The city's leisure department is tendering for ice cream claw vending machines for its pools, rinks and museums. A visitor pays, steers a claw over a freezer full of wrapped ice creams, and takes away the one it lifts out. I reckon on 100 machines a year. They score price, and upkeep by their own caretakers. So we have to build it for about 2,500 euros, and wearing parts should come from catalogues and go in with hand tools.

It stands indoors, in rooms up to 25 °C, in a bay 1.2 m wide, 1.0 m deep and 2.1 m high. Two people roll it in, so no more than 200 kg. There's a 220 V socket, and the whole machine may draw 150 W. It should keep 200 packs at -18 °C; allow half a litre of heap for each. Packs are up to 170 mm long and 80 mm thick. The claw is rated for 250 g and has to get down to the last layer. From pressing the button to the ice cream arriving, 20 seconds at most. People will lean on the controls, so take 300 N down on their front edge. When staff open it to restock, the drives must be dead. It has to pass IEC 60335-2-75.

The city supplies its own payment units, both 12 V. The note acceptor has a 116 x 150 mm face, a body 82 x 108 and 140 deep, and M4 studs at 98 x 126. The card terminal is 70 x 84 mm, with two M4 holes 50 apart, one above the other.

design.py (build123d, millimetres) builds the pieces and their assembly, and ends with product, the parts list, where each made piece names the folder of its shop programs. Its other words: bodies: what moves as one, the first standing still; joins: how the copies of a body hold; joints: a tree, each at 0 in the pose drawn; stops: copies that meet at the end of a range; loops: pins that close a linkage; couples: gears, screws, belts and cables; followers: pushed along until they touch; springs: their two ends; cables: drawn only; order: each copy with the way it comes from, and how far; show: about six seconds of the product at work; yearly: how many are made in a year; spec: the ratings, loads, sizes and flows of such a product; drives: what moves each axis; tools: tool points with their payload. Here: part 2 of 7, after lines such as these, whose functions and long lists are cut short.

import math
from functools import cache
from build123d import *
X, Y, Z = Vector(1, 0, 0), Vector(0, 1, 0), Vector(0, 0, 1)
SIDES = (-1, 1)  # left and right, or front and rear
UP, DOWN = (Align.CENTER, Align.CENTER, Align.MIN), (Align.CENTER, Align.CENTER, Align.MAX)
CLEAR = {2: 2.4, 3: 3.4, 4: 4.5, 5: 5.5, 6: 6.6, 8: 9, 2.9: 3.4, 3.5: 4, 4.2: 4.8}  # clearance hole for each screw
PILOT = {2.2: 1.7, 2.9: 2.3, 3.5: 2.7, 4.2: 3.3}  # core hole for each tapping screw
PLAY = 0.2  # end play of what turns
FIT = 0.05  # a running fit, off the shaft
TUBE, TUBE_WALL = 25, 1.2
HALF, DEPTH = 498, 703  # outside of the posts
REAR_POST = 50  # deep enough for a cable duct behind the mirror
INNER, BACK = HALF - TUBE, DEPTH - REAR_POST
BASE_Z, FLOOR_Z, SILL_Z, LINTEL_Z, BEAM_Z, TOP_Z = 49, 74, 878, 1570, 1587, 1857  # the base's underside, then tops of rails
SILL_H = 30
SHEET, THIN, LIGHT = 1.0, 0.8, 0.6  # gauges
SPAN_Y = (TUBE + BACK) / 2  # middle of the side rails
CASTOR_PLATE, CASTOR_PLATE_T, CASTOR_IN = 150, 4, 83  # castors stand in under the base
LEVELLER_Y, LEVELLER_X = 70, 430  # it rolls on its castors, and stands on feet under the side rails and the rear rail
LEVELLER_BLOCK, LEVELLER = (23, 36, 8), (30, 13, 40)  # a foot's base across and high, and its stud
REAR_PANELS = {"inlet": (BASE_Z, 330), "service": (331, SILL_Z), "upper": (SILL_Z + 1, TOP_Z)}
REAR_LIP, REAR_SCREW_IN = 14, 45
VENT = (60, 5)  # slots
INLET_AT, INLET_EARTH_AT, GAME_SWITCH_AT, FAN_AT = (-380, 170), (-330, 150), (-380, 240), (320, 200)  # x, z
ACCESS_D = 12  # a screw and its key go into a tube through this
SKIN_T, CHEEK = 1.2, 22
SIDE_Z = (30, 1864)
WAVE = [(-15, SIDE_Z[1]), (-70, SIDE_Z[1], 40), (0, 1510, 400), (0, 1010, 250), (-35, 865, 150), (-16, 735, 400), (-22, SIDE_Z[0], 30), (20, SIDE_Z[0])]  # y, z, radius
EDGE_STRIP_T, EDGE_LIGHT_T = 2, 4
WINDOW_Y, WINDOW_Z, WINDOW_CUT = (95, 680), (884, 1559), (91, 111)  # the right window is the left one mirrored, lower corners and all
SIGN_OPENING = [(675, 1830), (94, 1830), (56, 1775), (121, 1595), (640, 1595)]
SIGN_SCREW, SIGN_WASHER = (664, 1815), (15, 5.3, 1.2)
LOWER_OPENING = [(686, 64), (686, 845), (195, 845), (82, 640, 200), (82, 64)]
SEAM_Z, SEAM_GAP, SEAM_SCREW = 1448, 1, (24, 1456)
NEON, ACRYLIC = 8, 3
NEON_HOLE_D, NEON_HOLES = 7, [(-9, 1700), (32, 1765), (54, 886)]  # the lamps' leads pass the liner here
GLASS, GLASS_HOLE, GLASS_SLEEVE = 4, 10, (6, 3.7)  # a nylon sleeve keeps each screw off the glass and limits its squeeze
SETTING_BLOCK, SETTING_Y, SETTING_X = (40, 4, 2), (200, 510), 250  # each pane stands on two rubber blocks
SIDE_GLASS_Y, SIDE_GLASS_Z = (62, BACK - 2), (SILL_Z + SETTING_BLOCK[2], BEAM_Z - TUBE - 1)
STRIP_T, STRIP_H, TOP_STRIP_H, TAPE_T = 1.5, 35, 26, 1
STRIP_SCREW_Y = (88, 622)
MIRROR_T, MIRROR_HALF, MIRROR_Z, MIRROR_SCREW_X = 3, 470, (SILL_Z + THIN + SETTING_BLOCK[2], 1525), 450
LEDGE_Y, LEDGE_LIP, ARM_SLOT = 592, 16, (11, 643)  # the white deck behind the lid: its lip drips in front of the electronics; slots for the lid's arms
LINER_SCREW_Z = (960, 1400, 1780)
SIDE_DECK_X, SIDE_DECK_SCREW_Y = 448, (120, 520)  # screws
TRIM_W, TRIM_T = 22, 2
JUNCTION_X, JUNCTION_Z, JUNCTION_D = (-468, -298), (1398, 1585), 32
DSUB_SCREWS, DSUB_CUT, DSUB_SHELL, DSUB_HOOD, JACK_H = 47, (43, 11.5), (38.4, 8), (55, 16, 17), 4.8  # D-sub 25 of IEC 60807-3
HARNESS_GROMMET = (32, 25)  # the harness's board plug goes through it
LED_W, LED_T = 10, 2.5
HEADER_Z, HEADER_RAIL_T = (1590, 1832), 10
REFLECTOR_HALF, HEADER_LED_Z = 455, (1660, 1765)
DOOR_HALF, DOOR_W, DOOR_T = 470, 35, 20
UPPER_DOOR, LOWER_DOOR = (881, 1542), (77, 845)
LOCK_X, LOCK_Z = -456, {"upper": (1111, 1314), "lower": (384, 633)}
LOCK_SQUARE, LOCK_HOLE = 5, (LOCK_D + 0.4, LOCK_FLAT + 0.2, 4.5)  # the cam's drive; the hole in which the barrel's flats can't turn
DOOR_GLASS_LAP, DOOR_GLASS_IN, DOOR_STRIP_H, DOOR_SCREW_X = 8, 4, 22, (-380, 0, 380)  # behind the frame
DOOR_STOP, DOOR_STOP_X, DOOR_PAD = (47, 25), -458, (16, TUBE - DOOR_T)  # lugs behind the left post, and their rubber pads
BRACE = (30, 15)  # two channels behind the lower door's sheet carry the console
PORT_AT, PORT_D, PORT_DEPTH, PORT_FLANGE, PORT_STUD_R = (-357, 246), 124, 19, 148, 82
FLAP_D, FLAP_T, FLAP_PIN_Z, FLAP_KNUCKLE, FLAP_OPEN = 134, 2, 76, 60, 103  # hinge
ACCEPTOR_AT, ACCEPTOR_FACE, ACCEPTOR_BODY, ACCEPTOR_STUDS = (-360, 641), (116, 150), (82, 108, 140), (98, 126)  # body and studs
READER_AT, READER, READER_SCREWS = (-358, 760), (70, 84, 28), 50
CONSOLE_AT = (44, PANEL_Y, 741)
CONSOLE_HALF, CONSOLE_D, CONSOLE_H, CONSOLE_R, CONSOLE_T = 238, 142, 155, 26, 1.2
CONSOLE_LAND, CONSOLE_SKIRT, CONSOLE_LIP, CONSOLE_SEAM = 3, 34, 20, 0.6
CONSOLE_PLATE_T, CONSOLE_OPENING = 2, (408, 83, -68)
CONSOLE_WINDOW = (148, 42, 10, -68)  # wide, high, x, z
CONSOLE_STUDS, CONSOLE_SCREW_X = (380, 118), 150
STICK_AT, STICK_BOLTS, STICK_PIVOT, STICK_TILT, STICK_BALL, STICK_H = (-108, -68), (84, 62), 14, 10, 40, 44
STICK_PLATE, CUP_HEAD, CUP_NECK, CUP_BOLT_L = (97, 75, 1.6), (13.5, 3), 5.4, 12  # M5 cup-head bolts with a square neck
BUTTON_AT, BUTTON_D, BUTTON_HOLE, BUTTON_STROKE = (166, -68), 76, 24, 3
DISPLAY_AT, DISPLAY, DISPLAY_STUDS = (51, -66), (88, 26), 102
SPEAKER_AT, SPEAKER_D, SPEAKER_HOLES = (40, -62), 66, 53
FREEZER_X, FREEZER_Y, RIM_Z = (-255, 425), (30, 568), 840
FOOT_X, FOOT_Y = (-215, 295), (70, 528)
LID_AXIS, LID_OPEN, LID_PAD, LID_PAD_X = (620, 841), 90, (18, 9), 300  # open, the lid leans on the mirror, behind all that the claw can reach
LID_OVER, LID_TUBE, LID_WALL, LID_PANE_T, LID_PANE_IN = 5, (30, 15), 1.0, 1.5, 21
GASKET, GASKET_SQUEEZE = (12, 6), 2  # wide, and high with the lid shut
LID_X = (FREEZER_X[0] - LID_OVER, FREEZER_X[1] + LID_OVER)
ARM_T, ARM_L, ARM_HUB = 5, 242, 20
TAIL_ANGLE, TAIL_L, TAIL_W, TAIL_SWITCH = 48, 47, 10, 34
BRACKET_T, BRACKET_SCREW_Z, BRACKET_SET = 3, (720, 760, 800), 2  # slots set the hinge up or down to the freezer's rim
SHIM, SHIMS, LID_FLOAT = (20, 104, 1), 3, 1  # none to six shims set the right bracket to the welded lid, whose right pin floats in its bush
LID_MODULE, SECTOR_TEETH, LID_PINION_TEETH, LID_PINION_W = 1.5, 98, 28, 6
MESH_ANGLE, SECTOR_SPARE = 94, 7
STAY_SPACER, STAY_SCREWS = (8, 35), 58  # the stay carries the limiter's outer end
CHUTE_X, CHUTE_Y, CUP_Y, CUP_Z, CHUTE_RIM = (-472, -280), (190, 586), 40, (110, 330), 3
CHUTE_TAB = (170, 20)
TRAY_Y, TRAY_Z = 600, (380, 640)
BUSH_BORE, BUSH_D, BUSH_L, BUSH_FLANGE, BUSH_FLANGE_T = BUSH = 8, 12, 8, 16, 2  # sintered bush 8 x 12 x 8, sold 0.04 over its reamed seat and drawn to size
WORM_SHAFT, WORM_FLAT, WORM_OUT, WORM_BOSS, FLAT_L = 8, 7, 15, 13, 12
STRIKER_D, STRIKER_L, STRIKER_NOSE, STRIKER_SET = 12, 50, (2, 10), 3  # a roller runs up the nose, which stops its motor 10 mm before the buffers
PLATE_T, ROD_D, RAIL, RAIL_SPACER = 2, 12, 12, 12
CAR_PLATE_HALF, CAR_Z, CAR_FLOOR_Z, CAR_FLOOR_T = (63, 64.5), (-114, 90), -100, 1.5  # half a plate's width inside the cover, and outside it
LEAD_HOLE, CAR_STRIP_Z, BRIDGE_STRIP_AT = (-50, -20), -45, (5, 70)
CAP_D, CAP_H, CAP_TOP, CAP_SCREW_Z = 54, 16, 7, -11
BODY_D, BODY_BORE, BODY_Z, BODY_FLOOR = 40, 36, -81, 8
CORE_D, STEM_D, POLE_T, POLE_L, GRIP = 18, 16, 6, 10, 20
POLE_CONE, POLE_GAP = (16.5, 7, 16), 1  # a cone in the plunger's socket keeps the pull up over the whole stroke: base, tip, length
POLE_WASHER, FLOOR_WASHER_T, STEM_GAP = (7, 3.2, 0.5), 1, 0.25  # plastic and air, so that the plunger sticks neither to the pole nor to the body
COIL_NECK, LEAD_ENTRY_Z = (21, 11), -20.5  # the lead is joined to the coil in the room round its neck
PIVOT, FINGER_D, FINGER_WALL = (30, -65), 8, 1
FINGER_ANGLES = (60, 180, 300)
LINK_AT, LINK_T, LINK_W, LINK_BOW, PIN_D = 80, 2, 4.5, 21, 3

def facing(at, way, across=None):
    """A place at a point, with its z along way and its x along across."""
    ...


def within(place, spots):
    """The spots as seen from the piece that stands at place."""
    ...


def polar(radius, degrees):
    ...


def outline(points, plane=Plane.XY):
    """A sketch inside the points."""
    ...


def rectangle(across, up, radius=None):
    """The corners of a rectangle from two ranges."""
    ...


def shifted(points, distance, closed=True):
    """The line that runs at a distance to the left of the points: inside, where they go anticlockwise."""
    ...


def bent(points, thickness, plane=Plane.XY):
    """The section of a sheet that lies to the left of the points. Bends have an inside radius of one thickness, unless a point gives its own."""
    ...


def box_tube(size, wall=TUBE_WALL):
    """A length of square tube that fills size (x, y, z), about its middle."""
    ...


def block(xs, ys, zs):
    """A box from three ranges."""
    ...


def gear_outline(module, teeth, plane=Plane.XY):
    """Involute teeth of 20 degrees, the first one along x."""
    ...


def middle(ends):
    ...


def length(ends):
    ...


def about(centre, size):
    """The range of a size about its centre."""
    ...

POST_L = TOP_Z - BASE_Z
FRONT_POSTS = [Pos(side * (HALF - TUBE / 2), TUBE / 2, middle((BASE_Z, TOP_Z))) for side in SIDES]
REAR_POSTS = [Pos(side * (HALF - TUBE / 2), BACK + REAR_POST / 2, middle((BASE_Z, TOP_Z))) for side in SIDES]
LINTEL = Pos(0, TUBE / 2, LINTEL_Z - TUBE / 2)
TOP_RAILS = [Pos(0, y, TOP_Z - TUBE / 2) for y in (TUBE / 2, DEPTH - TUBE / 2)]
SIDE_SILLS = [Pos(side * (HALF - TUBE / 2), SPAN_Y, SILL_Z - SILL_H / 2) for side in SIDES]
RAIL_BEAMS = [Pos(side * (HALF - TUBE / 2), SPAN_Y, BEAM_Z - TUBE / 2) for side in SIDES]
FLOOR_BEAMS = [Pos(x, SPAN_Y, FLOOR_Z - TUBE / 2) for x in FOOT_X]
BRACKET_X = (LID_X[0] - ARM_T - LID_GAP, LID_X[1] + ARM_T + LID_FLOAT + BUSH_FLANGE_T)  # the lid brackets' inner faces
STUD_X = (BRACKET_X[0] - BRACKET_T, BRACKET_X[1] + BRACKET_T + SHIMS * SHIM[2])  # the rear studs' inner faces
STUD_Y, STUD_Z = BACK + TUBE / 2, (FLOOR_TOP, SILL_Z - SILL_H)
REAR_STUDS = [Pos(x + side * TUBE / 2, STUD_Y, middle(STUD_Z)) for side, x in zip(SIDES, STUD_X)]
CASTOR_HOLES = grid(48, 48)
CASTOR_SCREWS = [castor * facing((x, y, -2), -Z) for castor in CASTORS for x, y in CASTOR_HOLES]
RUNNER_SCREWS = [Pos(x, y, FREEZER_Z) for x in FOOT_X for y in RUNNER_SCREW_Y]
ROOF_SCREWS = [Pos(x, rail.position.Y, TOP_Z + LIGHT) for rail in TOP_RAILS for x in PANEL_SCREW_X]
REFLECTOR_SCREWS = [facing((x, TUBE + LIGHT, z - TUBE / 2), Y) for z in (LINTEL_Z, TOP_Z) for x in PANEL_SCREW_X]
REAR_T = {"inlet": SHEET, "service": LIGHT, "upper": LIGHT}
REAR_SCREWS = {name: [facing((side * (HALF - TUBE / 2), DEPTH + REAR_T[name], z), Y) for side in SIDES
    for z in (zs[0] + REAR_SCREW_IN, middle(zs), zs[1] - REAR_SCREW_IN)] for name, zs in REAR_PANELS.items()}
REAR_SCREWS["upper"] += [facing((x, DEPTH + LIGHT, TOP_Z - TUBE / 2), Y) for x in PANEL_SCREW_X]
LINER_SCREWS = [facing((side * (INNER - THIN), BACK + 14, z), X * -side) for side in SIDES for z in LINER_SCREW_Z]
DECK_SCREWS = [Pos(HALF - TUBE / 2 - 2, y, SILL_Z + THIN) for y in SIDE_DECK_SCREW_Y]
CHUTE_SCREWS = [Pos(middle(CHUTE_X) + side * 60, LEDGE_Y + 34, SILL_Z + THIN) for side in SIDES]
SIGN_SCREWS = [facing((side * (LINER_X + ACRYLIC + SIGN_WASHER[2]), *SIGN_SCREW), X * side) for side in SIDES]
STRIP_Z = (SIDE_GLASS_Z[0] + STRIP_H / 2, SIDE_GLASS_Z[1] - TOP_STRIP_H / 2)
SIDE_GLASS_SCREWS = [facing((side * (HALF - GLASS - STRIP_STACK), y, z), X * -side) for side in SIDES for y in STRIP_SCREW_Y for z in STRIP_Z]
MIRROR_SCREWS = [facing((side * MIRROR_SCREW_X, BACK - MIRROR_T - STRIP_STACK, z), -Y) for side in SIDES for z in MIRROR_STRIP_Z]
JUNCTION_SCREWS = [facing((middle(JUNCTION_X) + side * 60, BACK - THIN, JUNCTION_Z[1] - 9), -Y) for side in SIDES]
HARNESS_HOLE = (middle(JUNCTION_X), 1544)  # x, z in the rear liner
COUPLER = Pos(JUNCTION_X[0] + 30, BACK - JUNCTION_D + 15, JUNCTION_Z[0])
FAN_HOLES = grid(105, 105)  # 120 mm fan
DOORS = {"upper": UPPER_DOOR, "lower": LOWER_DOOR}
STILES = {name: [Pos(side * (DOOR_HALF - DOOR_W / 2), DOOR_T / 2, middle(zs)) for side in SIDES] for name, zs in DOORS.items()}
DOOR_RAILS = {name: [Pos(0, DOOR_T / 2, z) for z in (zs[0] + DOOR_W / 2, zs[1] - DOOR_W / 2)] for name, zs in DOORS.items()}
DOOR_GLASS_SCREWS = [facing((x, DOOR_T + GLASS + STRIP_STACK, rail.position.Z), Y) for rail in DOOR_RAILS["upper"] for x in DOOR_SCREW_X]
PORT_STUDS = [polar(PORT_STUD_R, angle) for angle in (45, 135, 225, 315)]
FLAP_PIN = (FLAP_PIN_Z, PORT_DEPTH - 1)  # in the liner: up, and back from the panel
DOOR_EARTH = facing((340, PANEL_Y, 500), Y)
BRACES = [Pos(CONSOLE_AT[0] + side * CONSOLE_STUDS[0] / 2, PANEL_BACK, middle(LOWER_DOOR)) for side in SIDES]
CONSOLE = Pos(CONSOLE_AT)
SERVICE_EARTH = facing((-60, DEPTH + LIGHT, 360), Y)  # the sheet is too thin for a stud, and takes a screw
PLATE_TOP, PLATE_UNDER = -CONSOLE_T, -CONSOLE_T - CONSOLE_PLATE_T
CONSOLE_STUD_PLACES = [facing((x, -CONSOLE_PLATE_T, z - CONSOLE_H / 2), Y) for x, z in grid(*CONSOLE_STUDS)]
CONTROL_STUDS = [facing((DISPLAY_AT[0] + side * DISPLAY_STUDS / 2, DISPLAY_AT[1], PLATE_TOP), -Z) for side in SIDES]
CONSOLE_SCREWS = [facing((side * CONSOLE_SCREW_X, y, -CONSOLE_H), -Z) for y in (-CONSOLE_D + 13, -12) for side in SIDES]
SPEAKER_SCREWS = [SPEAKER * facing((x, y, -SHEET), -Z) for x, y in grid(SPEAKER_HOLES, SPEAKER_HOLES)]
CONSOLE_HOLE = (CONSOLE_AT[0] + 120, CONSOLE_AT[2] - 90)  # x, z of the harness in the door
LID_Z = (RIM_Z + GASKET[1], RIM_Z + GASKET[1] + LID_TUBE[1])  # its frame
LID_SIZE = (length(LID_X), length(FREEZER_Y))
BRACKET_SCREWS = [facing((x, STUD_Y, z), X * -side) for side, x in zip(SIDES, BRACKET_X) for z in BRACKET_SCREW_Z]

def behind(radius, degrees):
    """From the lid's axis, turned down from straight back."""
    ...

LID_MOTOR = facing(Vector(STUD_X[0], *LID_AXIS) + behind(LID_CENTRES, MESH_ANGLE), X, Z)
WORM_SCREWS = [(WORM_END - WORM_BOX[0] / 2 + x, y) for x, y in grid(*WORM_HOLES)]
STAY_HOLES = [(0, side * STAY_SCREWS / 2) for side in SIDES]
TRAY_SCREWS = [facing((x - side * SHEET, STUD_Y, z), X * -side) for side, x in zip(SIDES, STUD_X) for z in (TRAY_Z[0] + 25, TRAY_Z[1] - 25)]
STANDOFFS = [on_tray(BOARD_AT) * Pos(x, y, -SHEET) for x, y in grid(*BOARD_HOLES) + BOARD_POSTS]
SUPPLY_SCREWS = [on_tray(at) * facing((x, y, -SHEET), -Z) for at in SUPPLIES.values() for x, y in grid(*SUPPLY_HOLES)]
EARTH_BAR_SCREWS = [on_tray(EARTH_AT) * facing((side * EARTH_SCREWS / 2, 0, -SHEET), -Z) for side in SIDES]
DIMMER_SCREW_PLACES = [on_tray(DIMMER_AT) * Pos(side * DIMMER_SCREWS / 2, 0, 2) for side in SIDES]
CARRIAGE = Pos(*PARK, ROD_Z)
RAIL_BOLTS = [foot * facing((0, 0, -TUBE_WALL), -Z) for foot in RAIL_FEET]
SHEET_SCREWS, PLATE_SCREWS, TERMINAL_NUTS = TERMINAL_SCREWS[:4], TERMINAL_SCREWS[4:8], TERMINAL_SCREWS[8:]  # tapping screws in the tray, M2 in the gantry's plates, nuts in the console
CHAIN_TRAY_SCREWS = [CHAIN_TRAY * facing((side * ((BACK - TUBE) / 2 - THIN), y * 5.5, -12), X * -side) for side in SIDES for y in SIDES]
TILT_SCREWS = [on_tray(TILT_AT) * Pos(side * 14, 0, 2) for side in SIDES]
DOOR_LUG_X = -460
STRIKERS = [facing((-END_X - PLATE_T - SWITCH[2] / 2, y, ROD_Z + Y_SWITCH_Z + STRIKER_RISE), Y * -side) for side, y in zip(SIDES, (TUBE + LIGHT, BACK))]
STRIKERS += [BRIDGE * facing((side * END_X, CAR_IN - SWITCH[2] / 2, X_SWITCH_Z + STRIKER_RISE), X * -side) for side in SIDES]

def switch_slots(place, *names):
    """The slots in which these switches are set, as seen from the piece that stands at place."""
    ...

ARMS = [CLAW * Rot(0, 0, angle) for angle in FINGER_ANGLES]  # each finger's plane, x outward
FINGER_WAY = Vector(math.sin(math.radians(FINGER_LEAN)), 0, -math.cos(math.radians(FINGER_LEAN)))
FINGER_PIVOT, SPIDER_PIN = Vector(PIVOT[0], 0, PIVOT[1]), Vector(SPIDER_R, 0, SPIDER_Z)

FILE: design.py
LINK_PIN = FINGER_PIVOT + FINGER_WAY * LINK_AT
LINK_L = (LINK_PIN - SPIDER_PIN).length
SHUT_LINE = SPIDER_PIN + Z * GRIP - FINGER_PIVOT  # with the plunger drawn up
FINGER_SWING = FINGER_WAY.get_angle(SHUT_LINE) - math.degrees(math.acos((LINK_AT**2 + SHUT_LINE.length**2 - LINK_L**2) / (2 * LINK_AT * SHUT_LINE.length)))
LINK_SWING = (LINK_PIN - SPIDER_PIN).get_angle(FINGER_WAY.rotate(Axis.Y, FINGER_SWING) * LINK_AT - SHUT_LINE)
LINK_Y = FINGER_D / 2 + PLAY  # the link lies beside finger and spider
PIN_GRIP = LINK_T + FINGER_D + 2 * PLAY
CLAW_PINS = [arm * facing(at + Y * (LINK_Y + LINK_T + PLAY / 2), Y, X) for arm in ARMS for at in (LINK_PIN, SPIDER_PIN)]
CAP_SCREWS = [Rot(0, 0, angle) * facing((BODY_BORE / 2 - FIT + 10, 0, CAP_SCREW_Z), X) for angle in FINGER_ANGLES]
COLLAR_SCREW = facing((BODY_D / 2 + 5, 0, PIVOT[1]), X)
FLOOR_WASHER_Z = BODY_Z + BODY_FLOOR
COIL_Z = (FLOOR_WASHER_Z + FLOOR_WASHER_T, -CAP_TOP - POLE_T)
POLE_Z = COIL_Z[1] - POLE_L - POLE_CONE[2]  # its tip
LEAD_ENTRY = Rot(0, 0, FINGER_ANGLES[1] + 60) * facing((BODY_D / 2, 0, LEAD_ENTRY_Z), X)
LEAD_OUTLET = CARRIAGE * Pos(*LEAD_HOLE, CAR_FLOOR_Z - CAR_FLOOR_T)


# ======================================================================================
# Frame
def make_front_post():
    with BuildPart() as post:
        add(box_tube((TUBE, TUBE, POST_L)))
        with Locations(*within(FRONT_POSTS[0], CHAIN_TRAY_SCREWS[:2])):
            Hole(PILOT[2.9] / 2, 6)
    return post.part


def make_rear_post():
    with BuildPart() as post:
        add(box_tube((TUBE, REAR_POST, POST_L)))
        with Locations(*within(REAR_POSTS[0], [screw for screws in REAR_SCREWS.values() for screw in screws if screw.position.X < -INNER])):
            Hole(PILOT[4.2] / 2, 6)
        with Locations(*within(REAR_POSTS[0], LINER_SCREWS[:len(LINER_SCREW_Z)] + SIGN_SCREWS[:1])):
            Hole(PILOT[4.2] / 2)
        with Locations(*within(REAR_POSTS[0], CHAIN_TRAY_SCREWS[2:])):
            Hole(PILOT[2.9] / 2, 6)
    return post.part


def make_front_base_rail():
    return box_tube((2 * INNER, TUBE, TUBE))


def make_rear_base_rail():
    with BuildPart() as rail:
        add(box_tube((2 * INNER, REAR_POST, TUBE)))
        with Locations(*[(side * LEVELLER_X, 0, -TUBE / 2) for side in SIDES]):
            Hole(CLEAR[8] / 2, 3)
    return rail.part


def make_side_base_rail():
    with BuildPart() as rail:
        add(box_tube((TUBE, BACK - TUBE, TUBE)))
        with Locations((0, LEVELLER_Y - SPAN_Y, -TUBE / 2)):
            Hole(CLEAR[8] / 2, 3)
    return rail.part


def make_foot_block():
    with BuildPart() as piece:
        extrude(outline(rectangle(*[about(0, size) for size in LEVELLER_BLOCK[:2]], 2)), LEVELLER_BLOCK[2])
        Hole(4)  # tapped M8
    return piece.part


def make_floor_beam():
    with BuildPart() as beam:
        add(box_tube((TUBE, BACK - TUBE, TUBE)))
        with Locations(*within(FLOOR_BEAMS[0], RUNNER_SCREWS[:2])):
            Hole(PILOT[4.2] / 2, 10)
    return beam.part


def make_sill():
    return box_tube((2 * INNER, TUBE, SILL_H))


def make_side_sill():
    with BuildPart() as sill:
        add(box_tube((TUBE, BACK - TUBE, SILL_H)))
        with Locations(*within(SIDE_SILLS[1], DECK_SCREWS)):
            Hole(PILOT[4.2] / 2, 6)
    return sill.part


def make_lintel():
    with BuildPart() as lintel:
        add(box_tube((2 * INNER, TUBE, TUBE)))
        with Locations(*within(LINTEL, REFLECTOR_SCREWS[:3])):
            Hole(PILOT[4.2] / 2, 6)
    return lintel.part


def make_top_rail():
    with BuildPart() as rail:
        add(box_tube((2 * INNER, TUBE, TUBE)))
        with Locations(*within(TOP_RAILS[0], ROOF_SCREWS[:3] + REFLECTOR_SCREWS[3:])):
            Hole(PILOT[4.2] / 2, 6)
    return rail.part


def make_rail_beam():
    """Its screws seat inside its upper wall."""
    with BuildPart() as beam:
        add(box_tube((TUBE, BACK - TUBE, TUBE)))
        with Locations(*within(RAIL_BEAMS[1], RAIL_BOLTS[2:])):
            Hole(CLEAR[5] / 2, 3)
            with Locations((0, 0, TUBE - TUBE_WALL)):
                Hole(ACCESS_D / 2, 3)
    return beam.part


def make_rear_stud():
    with BuildPart() as stud:
        add(box_tube((TUBE, TUBE, length(STUD_Z))))
        with Locations(*within(REAR_STUDS[0], BRACKET_SCREWS[:3] + TRAY_SCREWS[:2])):
            Hole(PILOT[4.2] / 2)
    return stud.part


def make_header_rail():
    return box_tube((2 * HALF, HEADER_RAIL_T, TUBE))


def make_castor_plate():
    with BuildPart() as plate:
        extrude(outline([(0, 0), (CASTOR_PLATE, 0), (CASTOR_PLATE, 90), (90, CASTOR_PLATE), (0, CASTOR_PLATE)]), CASTOR_PLATE_T)
        with Locations(*[(CASTOR_IN + x, CASTOR_IN + y) for x, y in CASTOR_HOLES]):
            Hole(CLEAR[6] / 2)
    return plate.part


def make_floor():
    ends = (DOOR_T + 1, DEPTH - TUBE / 2)  # it begins behind the lower door
    with BuildPart() as floor:
        with BuildSketch():
            with Locations((0, middle(ends))):
                Rectangle(2 * INNER - 2, length(ends))
            with Locations((0, SPAN_Y)):
                Rectangle(2 * HALF - TUBE, BACK - TUBE - 2)
            with Locations(*[(screw.position.X, screw.position.Y) for screw in CASTOR_SCREWS + RUNNER_SCREWS]):
                Circle(CLEAR[6] / 2, mode=Mode.SUBTRACT)
            with Locations(*[(x - side * THIN / 2, CHUTE_TAB[0] + CHUTE_TAB[1]) for side, x in zip(SIDES, CHUTE_X)]):
                Rectangle(THIN + 2 * PLAY, CHUTE_TAB[1] + 2 * PLAY, mode=Mode.SUBTRACT)
            with Locations((middle(FOOT_X), middle((FREEZER_Y[1], BACK)))), GridLocations(VENT[0] + 15, 15, 6, 4):  # cooling air comes in here
                SlotOverall(*VENT, mode=Mode.SUBTRACT)
        extrude(amount=SHEET)
    return floor.part


def make_door_switch_lug():
    place = Pos(DOOR_LUG_X - PLATE_T, TUBE, LINTEL_Z)
    with BuildPart() as lug:
        extrude(outline([(0, -4), (0, -30), (-2, -34), (-2, -60), (12, -60), (12, -4)], Plane.YZ), PLATE_T)
        add(switch_slots(place, "door"), mode=Mode.SUBTRACT)
    return lug.part


def make_door_stop():
    """About the middle of its pad."""
    with BuildPart() as lug:
        extrude(outline(rectangle((10 - DOOR_STOP[0], 10), about(0, DOOR_STOP[1]), 3)), BRACKET_T)
    return lug.part


# ======================================================================================
# Sides: drawn for the right-hand side, with y and z as in the cabinet
SIDE_OUTLINE = WAVE + [(DEPTH, SIDE_Z[0]), (DEPTH, SIDE_Z[1])]


def window(rear=WINDOW_Y[1]):
    """The side window with its cut corners, ended at rear."""
    (front, back), (low, high), (wide, tall) = WINDOW_Y, WINDOW_Z, WINDOW_CUT
    rise = tall * (rear - back + wide) / wide
    return [(front, high - tall), (front, low + tall), (front + wide, low), (back - wide, low), (rear, low + rise), (rear, high - rise), (back - wide, high), (front + wide, high)]


def make_side_liner():
    with BuildPart() as liner:
        extrude(outline(SIDE_OUTLINE, Plane.YZ), SHEET)
        extrude(outline(window(SIDE_GLASS_Y[1] - 11), Plane.YZ), SHEET, mode=Mode.SUBTRACT)
        extrude(outline(rectangle((TUBE + 5, BACK), (FLOOR_Z + 5, SILL_Z - SILL_H), 10), Plane.YZ), SHEET, mode=Mode.SUBTRACT)
        with Locations(*SIDE_GLASS_SCREWS[4:]):
            Hole(PILOT[3.5] / 2, 2 * HALF)
        with Locations(*[facing((0, y, z), X) for y, z in (*NEON_HOLES, SIGN_SCREW)]):
            Hole(NEON_HOLE_D / 2)
    return liner.part


@cache
def skin():
    """The whole skin of the right side: its inner face at x = 0, its flanges turned in to the liner."""
    zone = 2 * SKIN_T
    (low, high), reach = SIDE_Z, -CHEEK
    with BuildPart() as piece:
        flat = WAVE + [(WAVE[-1][0], low + zone), (DEPTH - zone, low + zone), (DEPTH - zone, high - zone), (WAVE[0][0], high - zone)]
        extrude(outline(flat, Plane.YZ), SKIN_T)
        extrude(bent([(SKIN_T, high - 6), (SKIN_T, high), (reach, high)], SKIN_T, Plane.XZ.offset(zone + 1 - DEPTH)), DEPTH - zone - 3 - WAVE[0][0])
        extrude(bent([(reach, low), (SKIN_T, low), (SKIN_T, low + 6)], SKIN_T, Plane.XZ.offset(zone + 1 - DEPTH)), DEPTH - zone - 9 - WAVE[-1][0])
        extrude(bent([(SKIN_T, DEPTH - 6), (SKIN_T, DEPTH), (reach, DEPTH)], SKIN_T, Plane.XY.offset(low + zone + 1)), high - low - 2 * zone - 2)
        for opening in (window(), SIGN_OPENING, LOWER_OPENING):
            extrude(outline(opening, Plane.YZ), SKIN_T, mode=Mode.SUBTRACT)
        with Locations(facing((0, *SEAM_SCREW), X)):
            Hole(CLEAR[3.5] / 2)
    return piece.part


def skin_half(keep, left):
    with BuildPart() as half:
        add(skin())
        split(bisect_by=Plane.XY.offset(SEAM_Z + (SEAM_GAP if keep == Keep.TOP else -SEAM_GAP) / 2), keep=keep)
        if left:
            mirror(about=Plane.YZ, mode=Mode.REPLACE)
    return half.part


def make_right_upper_skin():
    return skin_half(Keep.TOP, False)


def make_left_upper_skin():
    return skin_half(Keep.TOP, True)


def make_right_lower_skin():
    return skin_half(Keep.BOTTOM, False)


def make_left_lower_skin():
    return skin_half(Keep.BOTTOM, True)


def make_seam_plate():
    with BuildPart() as plate:
        extrude(outline(rectangle((10, 75), about(SEAM_Z, 36)), Plane.YZ), SHEET)
        with Locations(facing((0, *SEAM_SCREW), X)):
            Hole(PILOT[3.5] / 2)
    return plate.part


def make_side_panel():
    with BuildPart() as panel:
        extrude(outline(shifted(LOWER_OPENING, -12), Plane.YZ), THIN)
    return panel.part


def make_edge_strip():
    with BuildPart() as strip:
        extrude(bent(WAVE, EDGE_STRIP_T, Plane.YZ), CHEEK)
    return strip.part


def make_edge_light():
    with BuildPart() as light:
        extrude(bent(WAVE[::-1], EDGE_LIGHT_T, Plane.YZ), CHEEK)
    return light.part


def neon_border(opening):
    """Neon flex laid round an opening, between liner and skin."""
    with BuildPart() as border:
        extrude(outline(shifted(opening, -NEON), Plane.YZ), CHEEK)
        extrude(outline(opening, Plane.YZ), CHEEK, mode=Mode.SUBTRACT)
    return border.part


def make_window_light():
    return neon_border(window())


def make_sign_light():
    return neon_border(SIGN_OPENING)


def make_side_sign():
    with BuildPart() as sign:
        extrude(outline(shifted(SIGN_OPENING, 0.7), Plane.YZ), ACRYLIC)
        with Locations(facing((0, *SIGN_SCREW), X)):
            Hole(3)
    return sign.part


def make_side_glass():
    with BuildPart() as pane:
        extrude(outline(rectangle(SIDE_GLASS_Y, SIDE_GLASS_Z), Plane.YZ), GLASS)
        with Locations(*[facing((0, y, z), X) for y in STRIP_SCREW_Y for z in STRIP_Z]):
            Hole(GLASS_HOLE / 2)
    return pane.part


def glazing_strip(ends, high, holes, plane, thick, hole):
    """A flat strip that screws draw against a pane, or a tape beside the pane."""
    with BuildPart() as strip:
        with BuildSketch(plane):
            with Locations((middle(ends), 0)):
                RectangleRounded(length(ends), high, 1)
            with Locations(*[(at, 0) for at in holes]):
                Circle(hole / 2, mode=Mode.SUBTRACT)
        extrude(amount=thick)
    return strip.part


def make_side_strip(thick=STRIP_T, hole=CLEAR[3.5]):
    return glazing_strip(SIDE_GLASS_Y, STRIP_H, STRIP_SCREW_Y, Plane.YZ, thick, hole)


def make_top_strip(thick=STRIP_T, hole=CLEAR[3.5]):
    return glazing_strip(SIDE_GLASS_Y, TOP_STRIP_H, STRIP_SCREW_Y, Plane.YZ, thick, hole)


def make_mirror_strip(thick=STRIP_T, hole=CLEAR[3.5]):
    return glazing_strip(about(0, 2 * MIRROR_HALF), STRIP_H, about(0, 2 * MIRROR_SCREW_X), Plane.XZ, thick, hole)


def make_door_strip(thick=STRIP_T, hole=CLEAR[3.5]):
    return glazing_strip(about(0, 2 * (DOOR_HALF - DOOR_W)), DOOR_STRIP_H, DOOR_SCREW_X, Plane.XZ, thick, hole)


DOOR_LEDGE = (GLASS + 2 * STRIP_T, DOOR_W / 2 - DOOR_GLASS_IN + SETTING_BLOCK[2])  # its reach, and its depth under the screws


def make_door_ledge():
    """The door's lower strip, folded under the pane."""
    reach, low = DOOR_LEDGE[0], -DOOR_LEDGE[1] - STRIP_T
    with BuildPart() as ledge:
        extrude(bent([(-reach, low), (0, low), (0, DOOR_STRIP_H / 2)], STRIP_T, Plane.YZ), DOOR_HALF - DOOR_W, both=True)
        with Locations(*[facing((x, 0, 0), Y) for x in DOOR_SCREW_X]):
            Hole(CLEAR[3.5] / 2)
    return ledge.part


def make_setting_block():
    with BuildPart() as piece:
        Box(*SETTING_BLOCK, align=UP)
    return piece.part


def make_mirror():
    with BuildPart() as pane:
        extrude(outline(rectangle(about(0, 2 * MIRROR_HALF), MIRROR_Z), Plane.XZ), MIRROR_T)
        with Locations(*within(Pos(0, BACK, 0), MIRROR_SCREWS)):
            Hole(GLASS_HOLE / 2)
    return pane.part


def make_corner_trim():
    with BuildPart() as trim:
        Box(TRIM_W, TRIM_T, SIDE_GLASS_Z[1] - SIDE_GLASS_Z[0], align=(Align.CENTER, Align.MAX, Align.MIN))
    return trim.part


def led_strip(long):
    """LED tape along x on its back at z = 0, with 60 lamps a metre."""
    with BuildPart() as strip:
        Box(long, LED_W, 1, align=UP)
        with GridLocations(50 / 3, 1, int(long * 0.06), 1):
            Box(5, 5, LED_T, align=UP)
    return strip.part


# ======================================================================================
# Header, roof, inner walls and rear: sheets with x and z as in the cabinet
def make_header_sign():
    with BuildPart() as sign:
        with BuildSketch(Plane.XZ):
            Rectangle(2 * HALF - 1, length(HEADER_Z) - 1)
        extrude(amount=ACRYLIC)
    return sign.part


def make_header_light():
    with BuildPart() as light:
        with BuildSketch(Plane.XZ):
            Rectangle(2 * HALF - 5, length(HEADER_Z) - 1)
            Rectangle(2 * HALF - 15, length(HEADER_Z) - 11, mode=Mode.SUBTRACT)
        extrude(amount=6)
    return light.part


def striker_slot(striker):
    """Through a sheet on y = 0: the striker is set in it to its roller's height."""
    with BuildPart() as slot:
        with BuildSketch(Plane.XZ):
            with Locations((striker.position.X, striker.position.Z)):
                SlotCenterToCenter(2 * STRIKER_SET, CLEAR[4], rotation=90)
        extrude(amount=SHEET, both=True)
    return slot.part


def make_reflector():
    with BuildPart() as sheet:
        extrude(outline(rectangle(about(0, 2 * REFLECTOR_HALF), (LINTEL_Z - TUBE + 3, TOP_Z - 3), 3), Plane.XZ), LIGHT)
        with Locations(*within(Pos(0, TUBE + LIGHT, 0), REFLECTOR_SCREWS)):
            Hole(CLEAR[4.2] / 2)
        add(striker_slot(STRIKERS[0]), mode=Mode.SUBTRACT)
    return sheet.part


def make_roof():
    edge = HALF - 1
    with BuildPart() as roof:
        extrude(outline(rectangle(about(0, 2 * (edge - 2 * LIGHT)), (0, DEPTH))), LIGHT)
        extrude(bent([(edge, -16), (edge, LIGHT), (-edge, LIGHT), (-edge, -16)], LIGHT, Plane.XZ.offset(5 - BACK)), BACK - TUBE - 10)
        with Locations(*within(Pos(0, 0, TOP_Z), ROOF_SCREWS)):
            Hole(CLEAR[4.2] / 2)
    return roof.part


def make_rear_liner():
    """The wall behind the mirror; its foot is the deck behind the lid. Its face lies on y = 0."""
    flat, place = INNER - 2 * THIN, Pos(0, BACK, 0)
    with BuildPart() as liner:
        extrude(bent([(LEDGE_Y + 2 * THIN - BACK, SILL_Z), (THIN, SILL_Z), (THIN, TOP_Z - 5)], THIN, Plane.YZ), flat, both=True)
        extrude(bent([(LEDGE_Y + 6 - BACK, SILL_Z + THIN), (LEDGE_Y - BACK, SILL_Z + THIN), (LEDGE_Y - BACK, SILL_Z - LEDGE_LIP)], THIN,
            Plane.YZ.offset(FREEZER_X[0] + 5)), length(FREEZER_X) - 10)
        extrude(bent([(-INNER, TUBE - 1), (-INNER, 0), (INNER, 0), (INNER, TUBE - 1)], THIN, Plane.XY.offset(SILL_Z + 6)), TOP_Z - SILL_Z - 11)
        with Locations(*within(place, LINER_SCREWS)):
            Hole(CLEAR[4.2] / 2, 2)
        with Locations(*within(place, CHUTE_SCREWS)):
            Hole(CLEAR[3.5] / 2, 2)
        with Locations(*within(place, MIRROR_SCREWS + JUNCTION_SCREWS)):
            Hole(PILOT[3.5] / 2, 8)
        with Locations(facing((HARNESS_HOLE[0], 0, HARNESS_HOLE[1]), Y)):
            Hole(HARNESS_GROMMET[0] / 2, 2)
        add(striker_slot(STRIKERS[1]), mode=Mode.SUBTRACT)
        for side, x in zip(SIDES, LID_X):
            add(block(about(x + side * ARM_T / 2, ARM_SLOT[0]), (LEDGE_Y - BACK, ARM_SLOT[1] - BACK), about(SILL_Z, 4)), mode=Mode.SUBTRACT)
    return liner.part


def make_side_deck():
    edge = HALF - TAPE_T - GLASS - 1  # short of the pane's setting blocks
    with BuildPart() as deck:
        extrude(bent([(SIDE_DECK_X + 6, THIN), (SIDE_DECK_X, THIN), (SIDE_DECK_X, -SILL_H)], THIN, Plane.XZ.offset(1 - LEDGE_Y)), LEDGE_Y - TUBE - 3)
        extrude(outline([(SIDE_DECK_X + 4, TUBE + 2), (edge, TUBE + 2), (edge, BACK - 1), (INNER - 1, BACK - 1), (INNER - 1, LEDGE_Y - 1),
            (SIDE_DECK_X + 4, LEDGE_Y - 1)]), THIN)
        with Locations(*within(Pos(0, 0, SILL_Z), DECK_SCREWS)):
            Hole(CLEAR[4.2] / 2)
    return deck.part


def make_junction_cover():
    """Hides the gantry's plug in the rear left corner."""
    (low, high), place = JUNCTION_Z, Pos(0, BACK, 0)
    with BuildPart() as cover:
        section = [(-THIN, high), (-THIN, high - 20), (-JUNCTION_D, high - 20), (-JUNCTION_D, low), (-MIRROR_T - 2, low)]
        extrude(bent(section, THIN, Plane.YZ.offset(JUNCTION_X[0])), length(JUNCTION_X))
        with Locations(*within(place, JUNCTION_SCREWS)):
            Hole(CLEAR[3.5] / 2, 2)
        with BuildSketch(Plane(within(place, [COUPLER])[0])):
            Rectangle(*DSUB_CUT)
            SlotCenterToCenter(DSUB_SCREWS, 3.2)
        extrude(amount=THIN, mode=Mode.SUBTRACT)
    return cover.part


def rear_panel(name):
    """A screwed panel with lips between the posts; its inner face lies on y = 0."""
    (low, high), gauge, place = REAR_PANELS[name], REAR_T[name], Pos(0, DEPTH, 0)
    lips = {"inlet": [(high, -1)], "service": [(low, 1), (high, -1)], "upper": [(low, 1)]}[name]
    with BuildPart() as panel:
        extrude(outline(rectangle(about(0, 2 * HALF - 2), (low + 2 * gauge, high - 2 * gauge)), Plane.XZ), -gauge)
        for z, way in lips:
            extrude(bent([(-REAR_LIP, z), (gauge, z), (gauge, z + 6 * way)][::way], gauge, Plane.YZ), INNER - 3, both=True)
        with Locations(*within(place, REAR_SCREWS[name])):
            Hole(CLEAR[4.2] / 2, 2)
    return panel.part


def make_upper_rear_panel():
    return rear_panel("upper")


def make_service_panel():
    with BuildPart() as panel:
        add(rear_panel("service"))
        with BuildSketch(Plane.XZ):
            with Locations((0, REAR_PANELS["service"][1] - 110)), GridLocations(VENT[0] + 20, 18, 8, 4):
                SlotOverall(*VENT)
        extrude(amount=-LIGHT, mode=Mode.SUBTRACT)
        with Locations(*within(Pos(0, DEPTH, 0), [SERVICE_EARTH])):
            Hole(CLEAR[4] / 2, 2)
    return panel.part


def make_inlet_panel():
    with BuildPart() as panel:
        add(rear_panel("inlet"))
        with BuildSketch(Plane.XZ):
            with Locations(INLET_AT):
                RectangleRounded(27.5, 47.5, 1)  # IEC C14 inlet with switch and fuse
            with Locations(GAME_SWITCH_AT):
                Rectangle(13, 19.2)  # rocker switch 21 x 15
            with Locations(INLET_EARTH_AT):
                Circle(2)
            with Locations(FAN_AT):
                for row in range(-5, 6):
                    with Locations((0, 10 * row)):
                        SlotOverall(round(2 * math.sqrt(57**2 - (10 * row) ** 2)), 6)
                with Locations(*FAN_HOLES):
                    Circle(CLEAR[4] / 2)
        extrude(amount=-SHEET, mode=Mode.SUBTRACT)
    return panel.part


def make_electronics_tray():
    place = Pos(0, TRAY_Y, 0)
    reach = BACK + TUBE - 2 - TRAY_Y
    with BuildPart() as tray:
        extrude(bent([(STUD_X[0], reach), (STUD_X[0], 0), (STUD_X[1], 0), (STUD_X[1], reach)], SHEET, Plane.XY.offset(TRAY_Z[0])), length(TRAY_Z))
        for diameter, spots in ((CLEAR[4.2], TRAY_SCREWS), (4.2, STANDOFFS), (CLEAR[3], SUPPLY_SCREWS), (CLEAR[4], EARTH_BAR_SCREWS)):
            with Locations(*within(place, spots)):
                Hole(diameter / 2, 2)
        with Locations(*within(place, SHEET_SCREWS + TILT_SCREWS + DIMMER_SCREW_PLACES)):
            Hole(PILOT[2.2] / 2, 9)
    return tray.part


# ======================================================================================
# Doors
def stile(name, lock):
    with BuildPart() as piece:
        add(box_tube((DOOR_W, DOOR_T, length(DOORS[name]))))
        if lock:
            with BuildSketch(Plane.XZ):
                with Locations(*[(LOCK_X - STILES[name][0].position.X, z - middle(DOORS[name])) for z in LOCK_Z[name]]):
                    RectangleRounded(*LOCK_HOLE)
            extrude(amount=DOOR_T, both=True, mode=Mode.SUBTRACT)
    return piece.part


def make_upper_lock_stile():
    return stile("upper", True)


def make_upper_hinge_stile():
    return stile("upper", False)


def make_lower_lock_stile():
    return stile("lower", True)


def make_lower_hinge_stile():
    return stile("lower", False)


def make_lower_door_rail():
    return box_tube((2 * (DOOR_HALF - DOOR_W), DOOR_T, DOOR_W))


def make_upper_door_rail():
    with BuildPart() as rail:
        add(make_lower_door_rail())
        with Locations(*within(DOOR_RAILS["upper"][0], DOOR_GLASS_SCREWS[:3])):
            Hole(PILOT[3.5] / 2, 10)
    return rail.part


def make_door_glass():
    with BuildPart() as pane:
        extrude(outline(rectangle(about(0, 2 * (DOOR_HALF - DOOR_W + DOOR_GLASS_LAP)), (UPPER_DOOR[0] + DOOR_GLASS_IN, UPPER_DOOR[1] - DOOR_GLASS_IN)), Plane.XZ), -GLASS)
        with Locations(*within(Pos(0, DOOR_T, 0), DOOR_GLASS_SCREWS)):
            Hole(GLASS_HOLE / 2)
    return pane.part

def make_door_panel():
    with BuildPart() as panel:
        with BuildSketch(Plane.XZ):
            with Locations((0, middle(LOWER_DOOR))):
                Rectangle(2 * (DOOR_HALF - DOOR_W), length(LOWER_DOOR) - 2 * DOOR_W)
            with Locations(PORT_AT):
                Circle(PORT_D / 2, mode=Mode.SUBTRACT)
                with Locations(*PORT_STUDS):
                    Circle(2, mode=Mode.SUBTRACT)
            with Locations(ACCEPTOR_AT):
                RectangleRounded(ACCEPTOR_BODY[0] + 2, ACCEPTOR_BODY[1] + 2, 2, mode=Mode.SUBTRACT)
                with GridLocations(*ACCEPTOR_STUDS, 2, 2):
                    Circle(CLEAR[4] / 2, mode=Mode.SUBTRACT)
            with Locations(READER_AT):
                Circle(6, mode=Mode.SUBTRACT)
                with GridLocations(1, READER_SCREWS, 1, 2):
                    Circle(CLEAR[4] / 2, mode=Mode.SUBTRACT)
            with Locations((CONSOLE_AT[0], CONSOLE_AT[2] - CONSOLE_H / 2)), GridLocations(*CONSOLE_STUDS, 2, 2):
                Circle(CLEAR[4] / 2, mode=Mode.SUBTRACT)
            with Locations(CONSOLE_HOLE):
                Circle(10, mode=Mode.SUBTRACT)
            with Locations((DOOR_EARTH.position.X, DOOR_EARTH.position.Z)):
                Circle(2, mode=Mode.SUBTRACT)
        extrude(amount=-SHEET)
    return panel.part


def make_door_brace():
    half, deep = BRACE[0] / 2, BRACE[1]
    with BuildPart() as brace:
        extrude(bent([(-half, deep), (-half, 0), (half, 0), (half, deep)], STRIP_T), length(LOWER_DOOR) / 2 - DOOR_W, both=True)
        with Locations(*within(BRACES[0], [CONSOLE * place for place in CONSOLE_STUD_PLACES[:2]])):
            Hole(CLEAR[4] / 2)
    return brace.part


def make_port_liner():
    """Lies on the door panel's back, z into the cabinet, y up; its lugs carry the flap."""
    with BuildPart() as liner:
        with BuildSketch():
            Circle(PORT_FLANGE / 2)
            with Locations(*PORT_STUDS):
                Circle(11)
                Circle(CLEAR[4] / 2, mode=Mode.SUBTRACT)
        extrude(amount=3)
        Cylinder(PORT_D / 2 + 3, PORT_DEPTH, align=UP)
        for side in SIDES:
            with BuildSketch(Plane.YZ.offset(side * (FLAP_KNUCKLE / 2 + 4.5))):
                with Locations((FLAP_PIN[0], 0)):
                    Rectangle(12, FLAP_PIN[1], align=(Align.CENTER, Align.MIN))
                with Locations(FLAP_PIN):
                    Circle(6)
                    Circle(1.6, mode=Mode.SUBTRACT)
            extrude(amount=4, both=True)
            with Locations((side * (FLAP_KNUCKLE / 2 + 4.5), FLAP_PIN[0] - 6, 0)):
                Box(8, 16, 3, align=UP)
        Hole(PORT_D / 2)
    return liner.part


def make_flap():
    """Hangs on its pin at the origin, and lies on the liner's rim."""
    lift = PORT_DEPTH - FLAP_PIN[1]
    with BuildPart() as flap:
        with BuildSketch(Plane.XY.offset(lift)):
            with Locations((0, -FLAP_PIN[0])):
                Circle(FLAP_D / 2)
            Rectangle(FLAP_KNUCKLE, FLAP_PIN[0], align=(Align.CENTER, Align.MAX))
        extrude(amount=FLAP_T)
        with BuildSketch(Plane.YZ):
            RectangleRounded(8, 2 * (lift + FLAP_T), 1)
        extrude(amount=FLAP_KNUCKLE / 2, both=True)
        with Locations(facing((0, 0, 0), X)):
            Hole(1.7)
    return flap.part


# ======================================================================================
# Console
FLAT_X, FLAT_Y = CONSOLE_HALF - CONSOLE_R, CONSOLE_R - CONSOLE_D  # where its round edges begin
BAND_TOP = -CONSOLE_R - CONSOLE_LAND
CONSOLE_FRONT = CONSOLE_T - CONSOLE_D  # inside of the front


def make_console_band():
    """Runs under the front, from one end's seam to the other's."""
    with BuildPart() as band:
        extrude(outline(rectangle(about(0, 2 * (FLAT_X - CONSOLE_LAND - CONSOLE_SEAM)), (-CONSOLE_H, CONSOLE_SKIRT - CONSOLE_H)), Plane.XZ.offset(CONSOLE_D)), -CONSOLE_T)
    return band.part


def console_end(side):
    edge = [(side * (FLAT_X - CONSOLE_LAND), -CONSOLE_D), (side * CONSOLE_HALF, -CONSOLE_D, CONSOLE_R), (side * CONSOLE_HALF, 0)]
    with BuildPart() as end:
        extrude(bent(edge[::side], CONSOLE_T, Plane.XY.offset(-CONSOLE_H)), CONSOLE_H + BAND_TOP)
        add(block(about(0, 2 * CONSOLE_HALF), (FLAT_Y + CONSOLE_LAND, -CONSOLE_SKIRT), (CONSOLE_SKIRT - CONSOLE_H, 0)), mode=Mode.SUBTRACT)
    return end.part


def make_left_console_end():
    return console_end(-1)


def make_right_console_end():
    return console_end(1)


def make_console_top():
    with BuildPart() as top:
        add(block((-FLAT_X, FLAT_X), (FLAT_Y, 0), (-CONSOLE_T, 0)))
        extrude(bent([(CONSOLE_HALF, BAND_TOP), (CONSOLE_HALF, 0, CONSOLE_R), (-CONSOLE_HALF, 0, CONSOLE_R), (-CONSOLE_HALF, BAND_TOP)], CONSOLE_T, Plane.XZ), -FLAT_Y - 1)
        extrude(bent([(FLAT_Y + 4, 0), (-CONSOLE_D, 0, CONSOLE_R), (-CONSOLE_D, BAND_TOP)], CONSOLE_T, Plane.YZ), FLAT_X - 1, both=True)
        extrude(outline(rectangle(about(0, CONSOLE_OPENING[0]), about(CONSOLE_OPENING[2], CONSOLE_OPENING[1]), 1.5)), -CONSOLE_T, mode=Mode.SUBTRACT)
    return top.part


def make_console_back():
    half, low, radius = CONSOLE_HALF - CONSOLE_T, SHEET - CONSOLE_H, CONSOLE_R - CONSOLE_T
    with BuildPart() as back:
        extrude(outline([(-half, low + 2 * CONSOLE_PLATE_T), (half, low + 2 * CONSOLE_PLATE_T), (half, -CONSOLE_T, radius), (-half, -CONSOLE_T, radius)], Plane.XZ),
            CONSOLE_PLATE_T)
        extrude(bent([(-CONSOLE_LIP, low), (0, low), (0, low + 8)], CONSOLE_PLATE_T, Plane.YZ), FLAT_X, both=True)
        extrude(outline(rectangle(about(0, CONSOLE_STUDS[0] - 40), about(-CONSOLE_H / 2, CONSOLE_STUDS[1] - 10), 10), Plane.XZ), CONSOLE_PLATE_T, mode=Mode.SUBTRACT)
        with Locations(*CONSOLE_STUD_PLACES):
            Hole(2, 2)
        with Locations(*CONSOLE_SCREWS[2:]):
            Hole(PILOT[3.5] / 2, 4)
    return back.part


def make_console_front():
    wide, high, x, z = CONSOLE_WINDOW
    with BuildPart() as front:
        extrude(bent([(CONSOLE_FRONT, -CONSOLE_R), (CONSOLE_FRONT, SHEET - CONSOLE_H), (CONSOLE_FRONT + CONSOLE_LIP, SHEET - CONSOLE_H)], CONSOLE_T, Plane.YZ), FLAT_X, both=True)
        extrude(outline(rectangle(about(x, wide), about(z, high), 1), Plane.XZ), CONSOLE_D, mode=Mode.SUBTRACT)
        with Locations(*CONSOLE_SCREWS[:2]):
            Hole(PILOT[3.5] / 2, 4)
    return front.part


def make_control_plate():
    with BuildPart() as plate:
        with BuildSketch(Plane.XY.offset(PLATE_UNDER)):
            with Locations((0, middle((FLAT_Y, -4)))):
                Rectangle(2 * FLAT_X, -4 - FLAT_Y)
            with Locations(STICK_AT, BUTTON_AT):
                Circle(BUTTON_HOLE / 2 + PLAY, mode=Mode.SUBTRACT)
            with Locations(STICK_AT), GridLocations(*STICK_BOLTS, 2, 2):
                Rectangle(CUP_NECK + PLAY, CUP_NECK + PLAY, mode=Mode.SUBTRACT)
            with Locations(DISPLAY_AT):
                Rectangle(DISPLAY[0] + 0.6, DISPLAY[1] + 0.6, mode=Mode.SUBTRACT)
            with Locations(*[(stud.position.X, stud.position.Y) for stud in CONTROL_STUDS]):
                Circle(2, mode=Mode.SUBTRACT)
        extrude(amount=CONSOLE_PLATE_T)
    return plate.part


def make_console_bottom():
    half, radius = CONSOLE_HALF - CONSOLE_T - 0.5, CONSOLE_R - CONSOLE_T
    with BuildPart() as bottom:
        extrude(outline([(-half, -1), (-half, CONSOLE_FRONT + 0.5, radius), (half, CONSOLE_FRONT + 0.5, radius), (half, -1)], Plane.XY.offset(-CONSOLE_H)), SHEET)
        with Locations(*CONSOLE_SCREWS):
            Hole(CLEAR[3.5] / 2)
        with Locations(*SPEAKER_SCREWS):
            Hole(CLEAR[3] / 2)
        with Locations(*within(CONSOLE, TERMINAL_NUTS)):
            Hole(CLEAR[2] / 2)
        with BuildSketch(Plane.XY.offset(-CONSOLE_H)):  # the loudspeaker's grille
            with Locations(SPEAKER_AT), GridLocations(1, 7, 1, 7):
                SlotOverall(42, 4)
        extrude(amount=SHEET, mode=Mode.SUBTRACT)
    return bottom.part


def make_console_corner():
    """An eighth of a ball about the origin, lapping 5 mm onto the three round edges."""
    with BuildPart() as corner:
        for radius, mode in ((CONSOLE_R + 1.7, Mode.ADD), (CONSOLE_R + 0.1, Mode.SUBTRACT)):
            with BuildPart(mode=mode) as rounded:
                add(block((-5, radius), (-radius, 5), (-5, radius)))
                nose = rounded.vertices().sort_by(Axis((0, 0, 0), (1, -1, 1)))[-1]
                fillet([edge for edge in rounded.edges() if edge.distance_to(nose) < 1e-6], radius)
    return corner.part


def make_end_window():
    with BuildPart() as pane:
        extrude(outline(rectangle((FLAT_Y, 10 - CONSOLE_SKIRT), (CONSOLE_SKIRT - CONSOLE_H - 10, -CONSOLE_R), 1), Plane.YZ), ACRYLIC)
    return pane.part


def make_front_window():
    with BuildPart() as pane:
        with BuildSketch(Plane.XZ):
            RectangleRounded(CONSOLE_WINDOW[0] + 24, CONSOLE_WINDOW[1] + 24, 3)
        extrude(amount=-ACRYLIC)
    return pane.part


# ======================================================================================
# Lid and chute
def lid_tube(long, plane):
    """A mitred side of the lid's frame, along the plane's x with its outer edge toward y."""
    with BuildPart() as tube:
        add(box_tube((long, *LID_TUBE) if plane.x_dir == X else (LID_TUBE[0], long, LID_TUBE[1]), LID_WALL))
        half, edge = long / 2, LID_TUBE[0] / 2
        extrude(outline([(-half - 1, edge + 1), (-half + 2 * edge + 1, -edge - 1), (half - 2 * edge - 1, -edge - 1), (half + 1, edge + 1)], plane), LID_TUBE[1],
            both=True, mode=Mode.INTERSECT)
    return tube.part


def make_lid_cross_tube():
    return lid_tube(LID_SIZE[0], Plane.XY)


def make_lid_side_tube():
    return lid_tube(LID_SIZE[1], Plane((0, 0, 0), -Y, Z))


def make_lid_pane():
    with BuildPart() as pane:
        with BuildSketch():
            RectangleRounded(LID_SIZE[0] - 2 * LID_PANE_IN, LID_SIZE[1] - 2 * LID_PANE_IN, 3)
        extrude(amount=LID_PANE_T)
    return pane.part


def make_lid_gasket():
    """At its free height, under z = 0."""
    with BuildPart() as gasket:
        for out, mode in ((GASKET[0], Mode.ADD), (0, Mode.SUBTRACT)):
            extrude(outline(rectangle(*[about(0, size - 2 * (LID_PANE_IN - 2 - out)) for size in LID_SIZE], 3 + out)), -GASKET[1] - GASKET_SQUEEZE, mode=mode)
    return gasket.part


def lid_lever():
    """The arm along the lid's side, about the hinge."""
    height = middle(LID_Z) - LID_AXIS[1]
    with BuildPart() as lever:
        with BuildSketch(Plane.YZ):
            Circle(ARM_HUB)
            with Locations((-ARM_L / 2, height)):
                RectangleRounded(ARM_L, LID_TUBE[1], 3)
            Circle(CLEAR[5] / 2, mode=Mode.SUBTRACT)
        extrude(amount=ARM_T)
    return lever.part


def make_lid_arm():
    with BuildPart() as arm:
        add(lid_lever())
        with BuildSketch(Plane.YZ):  # the tail that works both lid switches
            with Locations(polar((TAIL_L + 5) / 2, -TAIL_ANGLE)):
                RectangleRounded(TAIL_L - 5, TAIL_W, 1, rotation=-TAIL_ANGLE)
        extrude(amount=ARM_T)
    return arm.part


SECTOR_PLANE = Plane((0, 0, 0), behind(1, MESH_ANGLE), X)  # x toward the pinion


def make_lid_sector():
    step = 360 / SECTOR_TEETH
    first, last = (-math.ceil(SECTOR_SPARE / step) + 0.5) * step, (math.ceil((LID_OPEN + SECTOR_SPARE) / step) - 0.5) * step
    tip = LID_MODULE * (SECTOR_TEETH / 2 + 1)
    with BuildPart() as sector:
        extrude(gear_outline(LID_MODULE, SECTOR_TEETH, SECTOR_PLANE), ARM_T)
        wedge = [(0, 0), *[tuple(polar(2 * tip, angle))[:2] for angle in (first, (first + last) / 2, last)]]
        extrude(outline(wedge, SECTOR_PLANE), ARM_T, mode=Mode.INTERSECT)
        add(lid_lever())
        with Locations(facing((0, 0, 0), X)):
            Hole(CLEAR[5] / 2)
    return sector.part


BRACKET_FOOT = BRACKET_SCREW_Z[0] - 22 - LID_AXIS[1]


def lid_bracket(side, lower_edge):
    """A plate from a rear stud to the lid's hinge; its origin is on the hinge, in its left face."""
    place = Pos((STUD_X[0], BRACKET_X[1])[side], *LID_AXIS)
    rear, under_sill = BACK + TUBE - 1 - LID_AXIS[0], SILL_Z - SILL_H - 3 - LID_AXIS[1]
    with BuildPart() as bracket:
        extrude(outline([(rear, under_sill, 2), (rear - TUBE - 4, under_sill), (20, 14, 20), *lower_edge, (rear, BRACKET_FOOT, 2)], Plane.YZ), BRACKET_T)
        with Locations(facing((0, 0, 0), X)):
            Hole(BUSH_D / 2)
        with BuildSketch(Plane.YZ):
            with Locations(*[(STUD_Y - LID_AXIS[0], z - LID_AXIS[1]) for z in BRACKET_SCREW_Z]):
                SlotCenterToCenter(2 * BRACKET_SET, CLEAR[4.2], rotation=90)
        extrude(amount=BRACKET_T, mode=Mode.SUBTRACT)
        if side:
            add(switch_slots(place, "shut", "open"), mode=Mode.SUBTRACT)
        else:
            with Locations(*within(place, [LID_MOTOR])):
                Hole(WORM_BOSS / 2 + 0.5)
                with Locations(*WORM_SCREWS):
                    Hole(CLEAR[4] / 2)
                with Locations(*STAY_HOLES):
                    Hole(2)  # tapped M4
    return bracket.part


def make_motor_bracket():
    return lid_bracket(0, [(-15, 14, 14), (-44, -80, 20), (-44, BRACKET_FOOT, 8)])


def make_switch_bracket():
    return lid_bracket(1, [(-15, 14, 14), (-50, -12, 8), (30, BRACKET_FOOT, 8)])


def make_bracket_shim():
    """About the middle one of its screws."""
    with BuildPart() as shim:
        extrude(outline(rectangle(about(0, SHIM[0]), about(0, SHIM[1]), 2), Plane.YZ), SHIM[2])
        with Locations(*[facing((0, 0, z - BRACKET_SCREW_Z[1]), X) for z in BRACKET_SCREW_Z]):
            Hole(CLEAR[4.2] / 2)
    return shim.part


def make_pinion_stay():
    """Carries the lid pinion's outer end: the teeth push with 130 N, and the motor's shaft bears 80."""
    with BuildPart() as stay:
        extrude(outline(rectangle(about(0, 2 * BUSH_D), about(0, STAY_SCREWS + 14), 7)), PLATE_T)
        Hole(BUSH_D / 2)
        with Locations(*STAY_HOLES):
            Hole(CLEAR[4] / 2)
    return stay.part
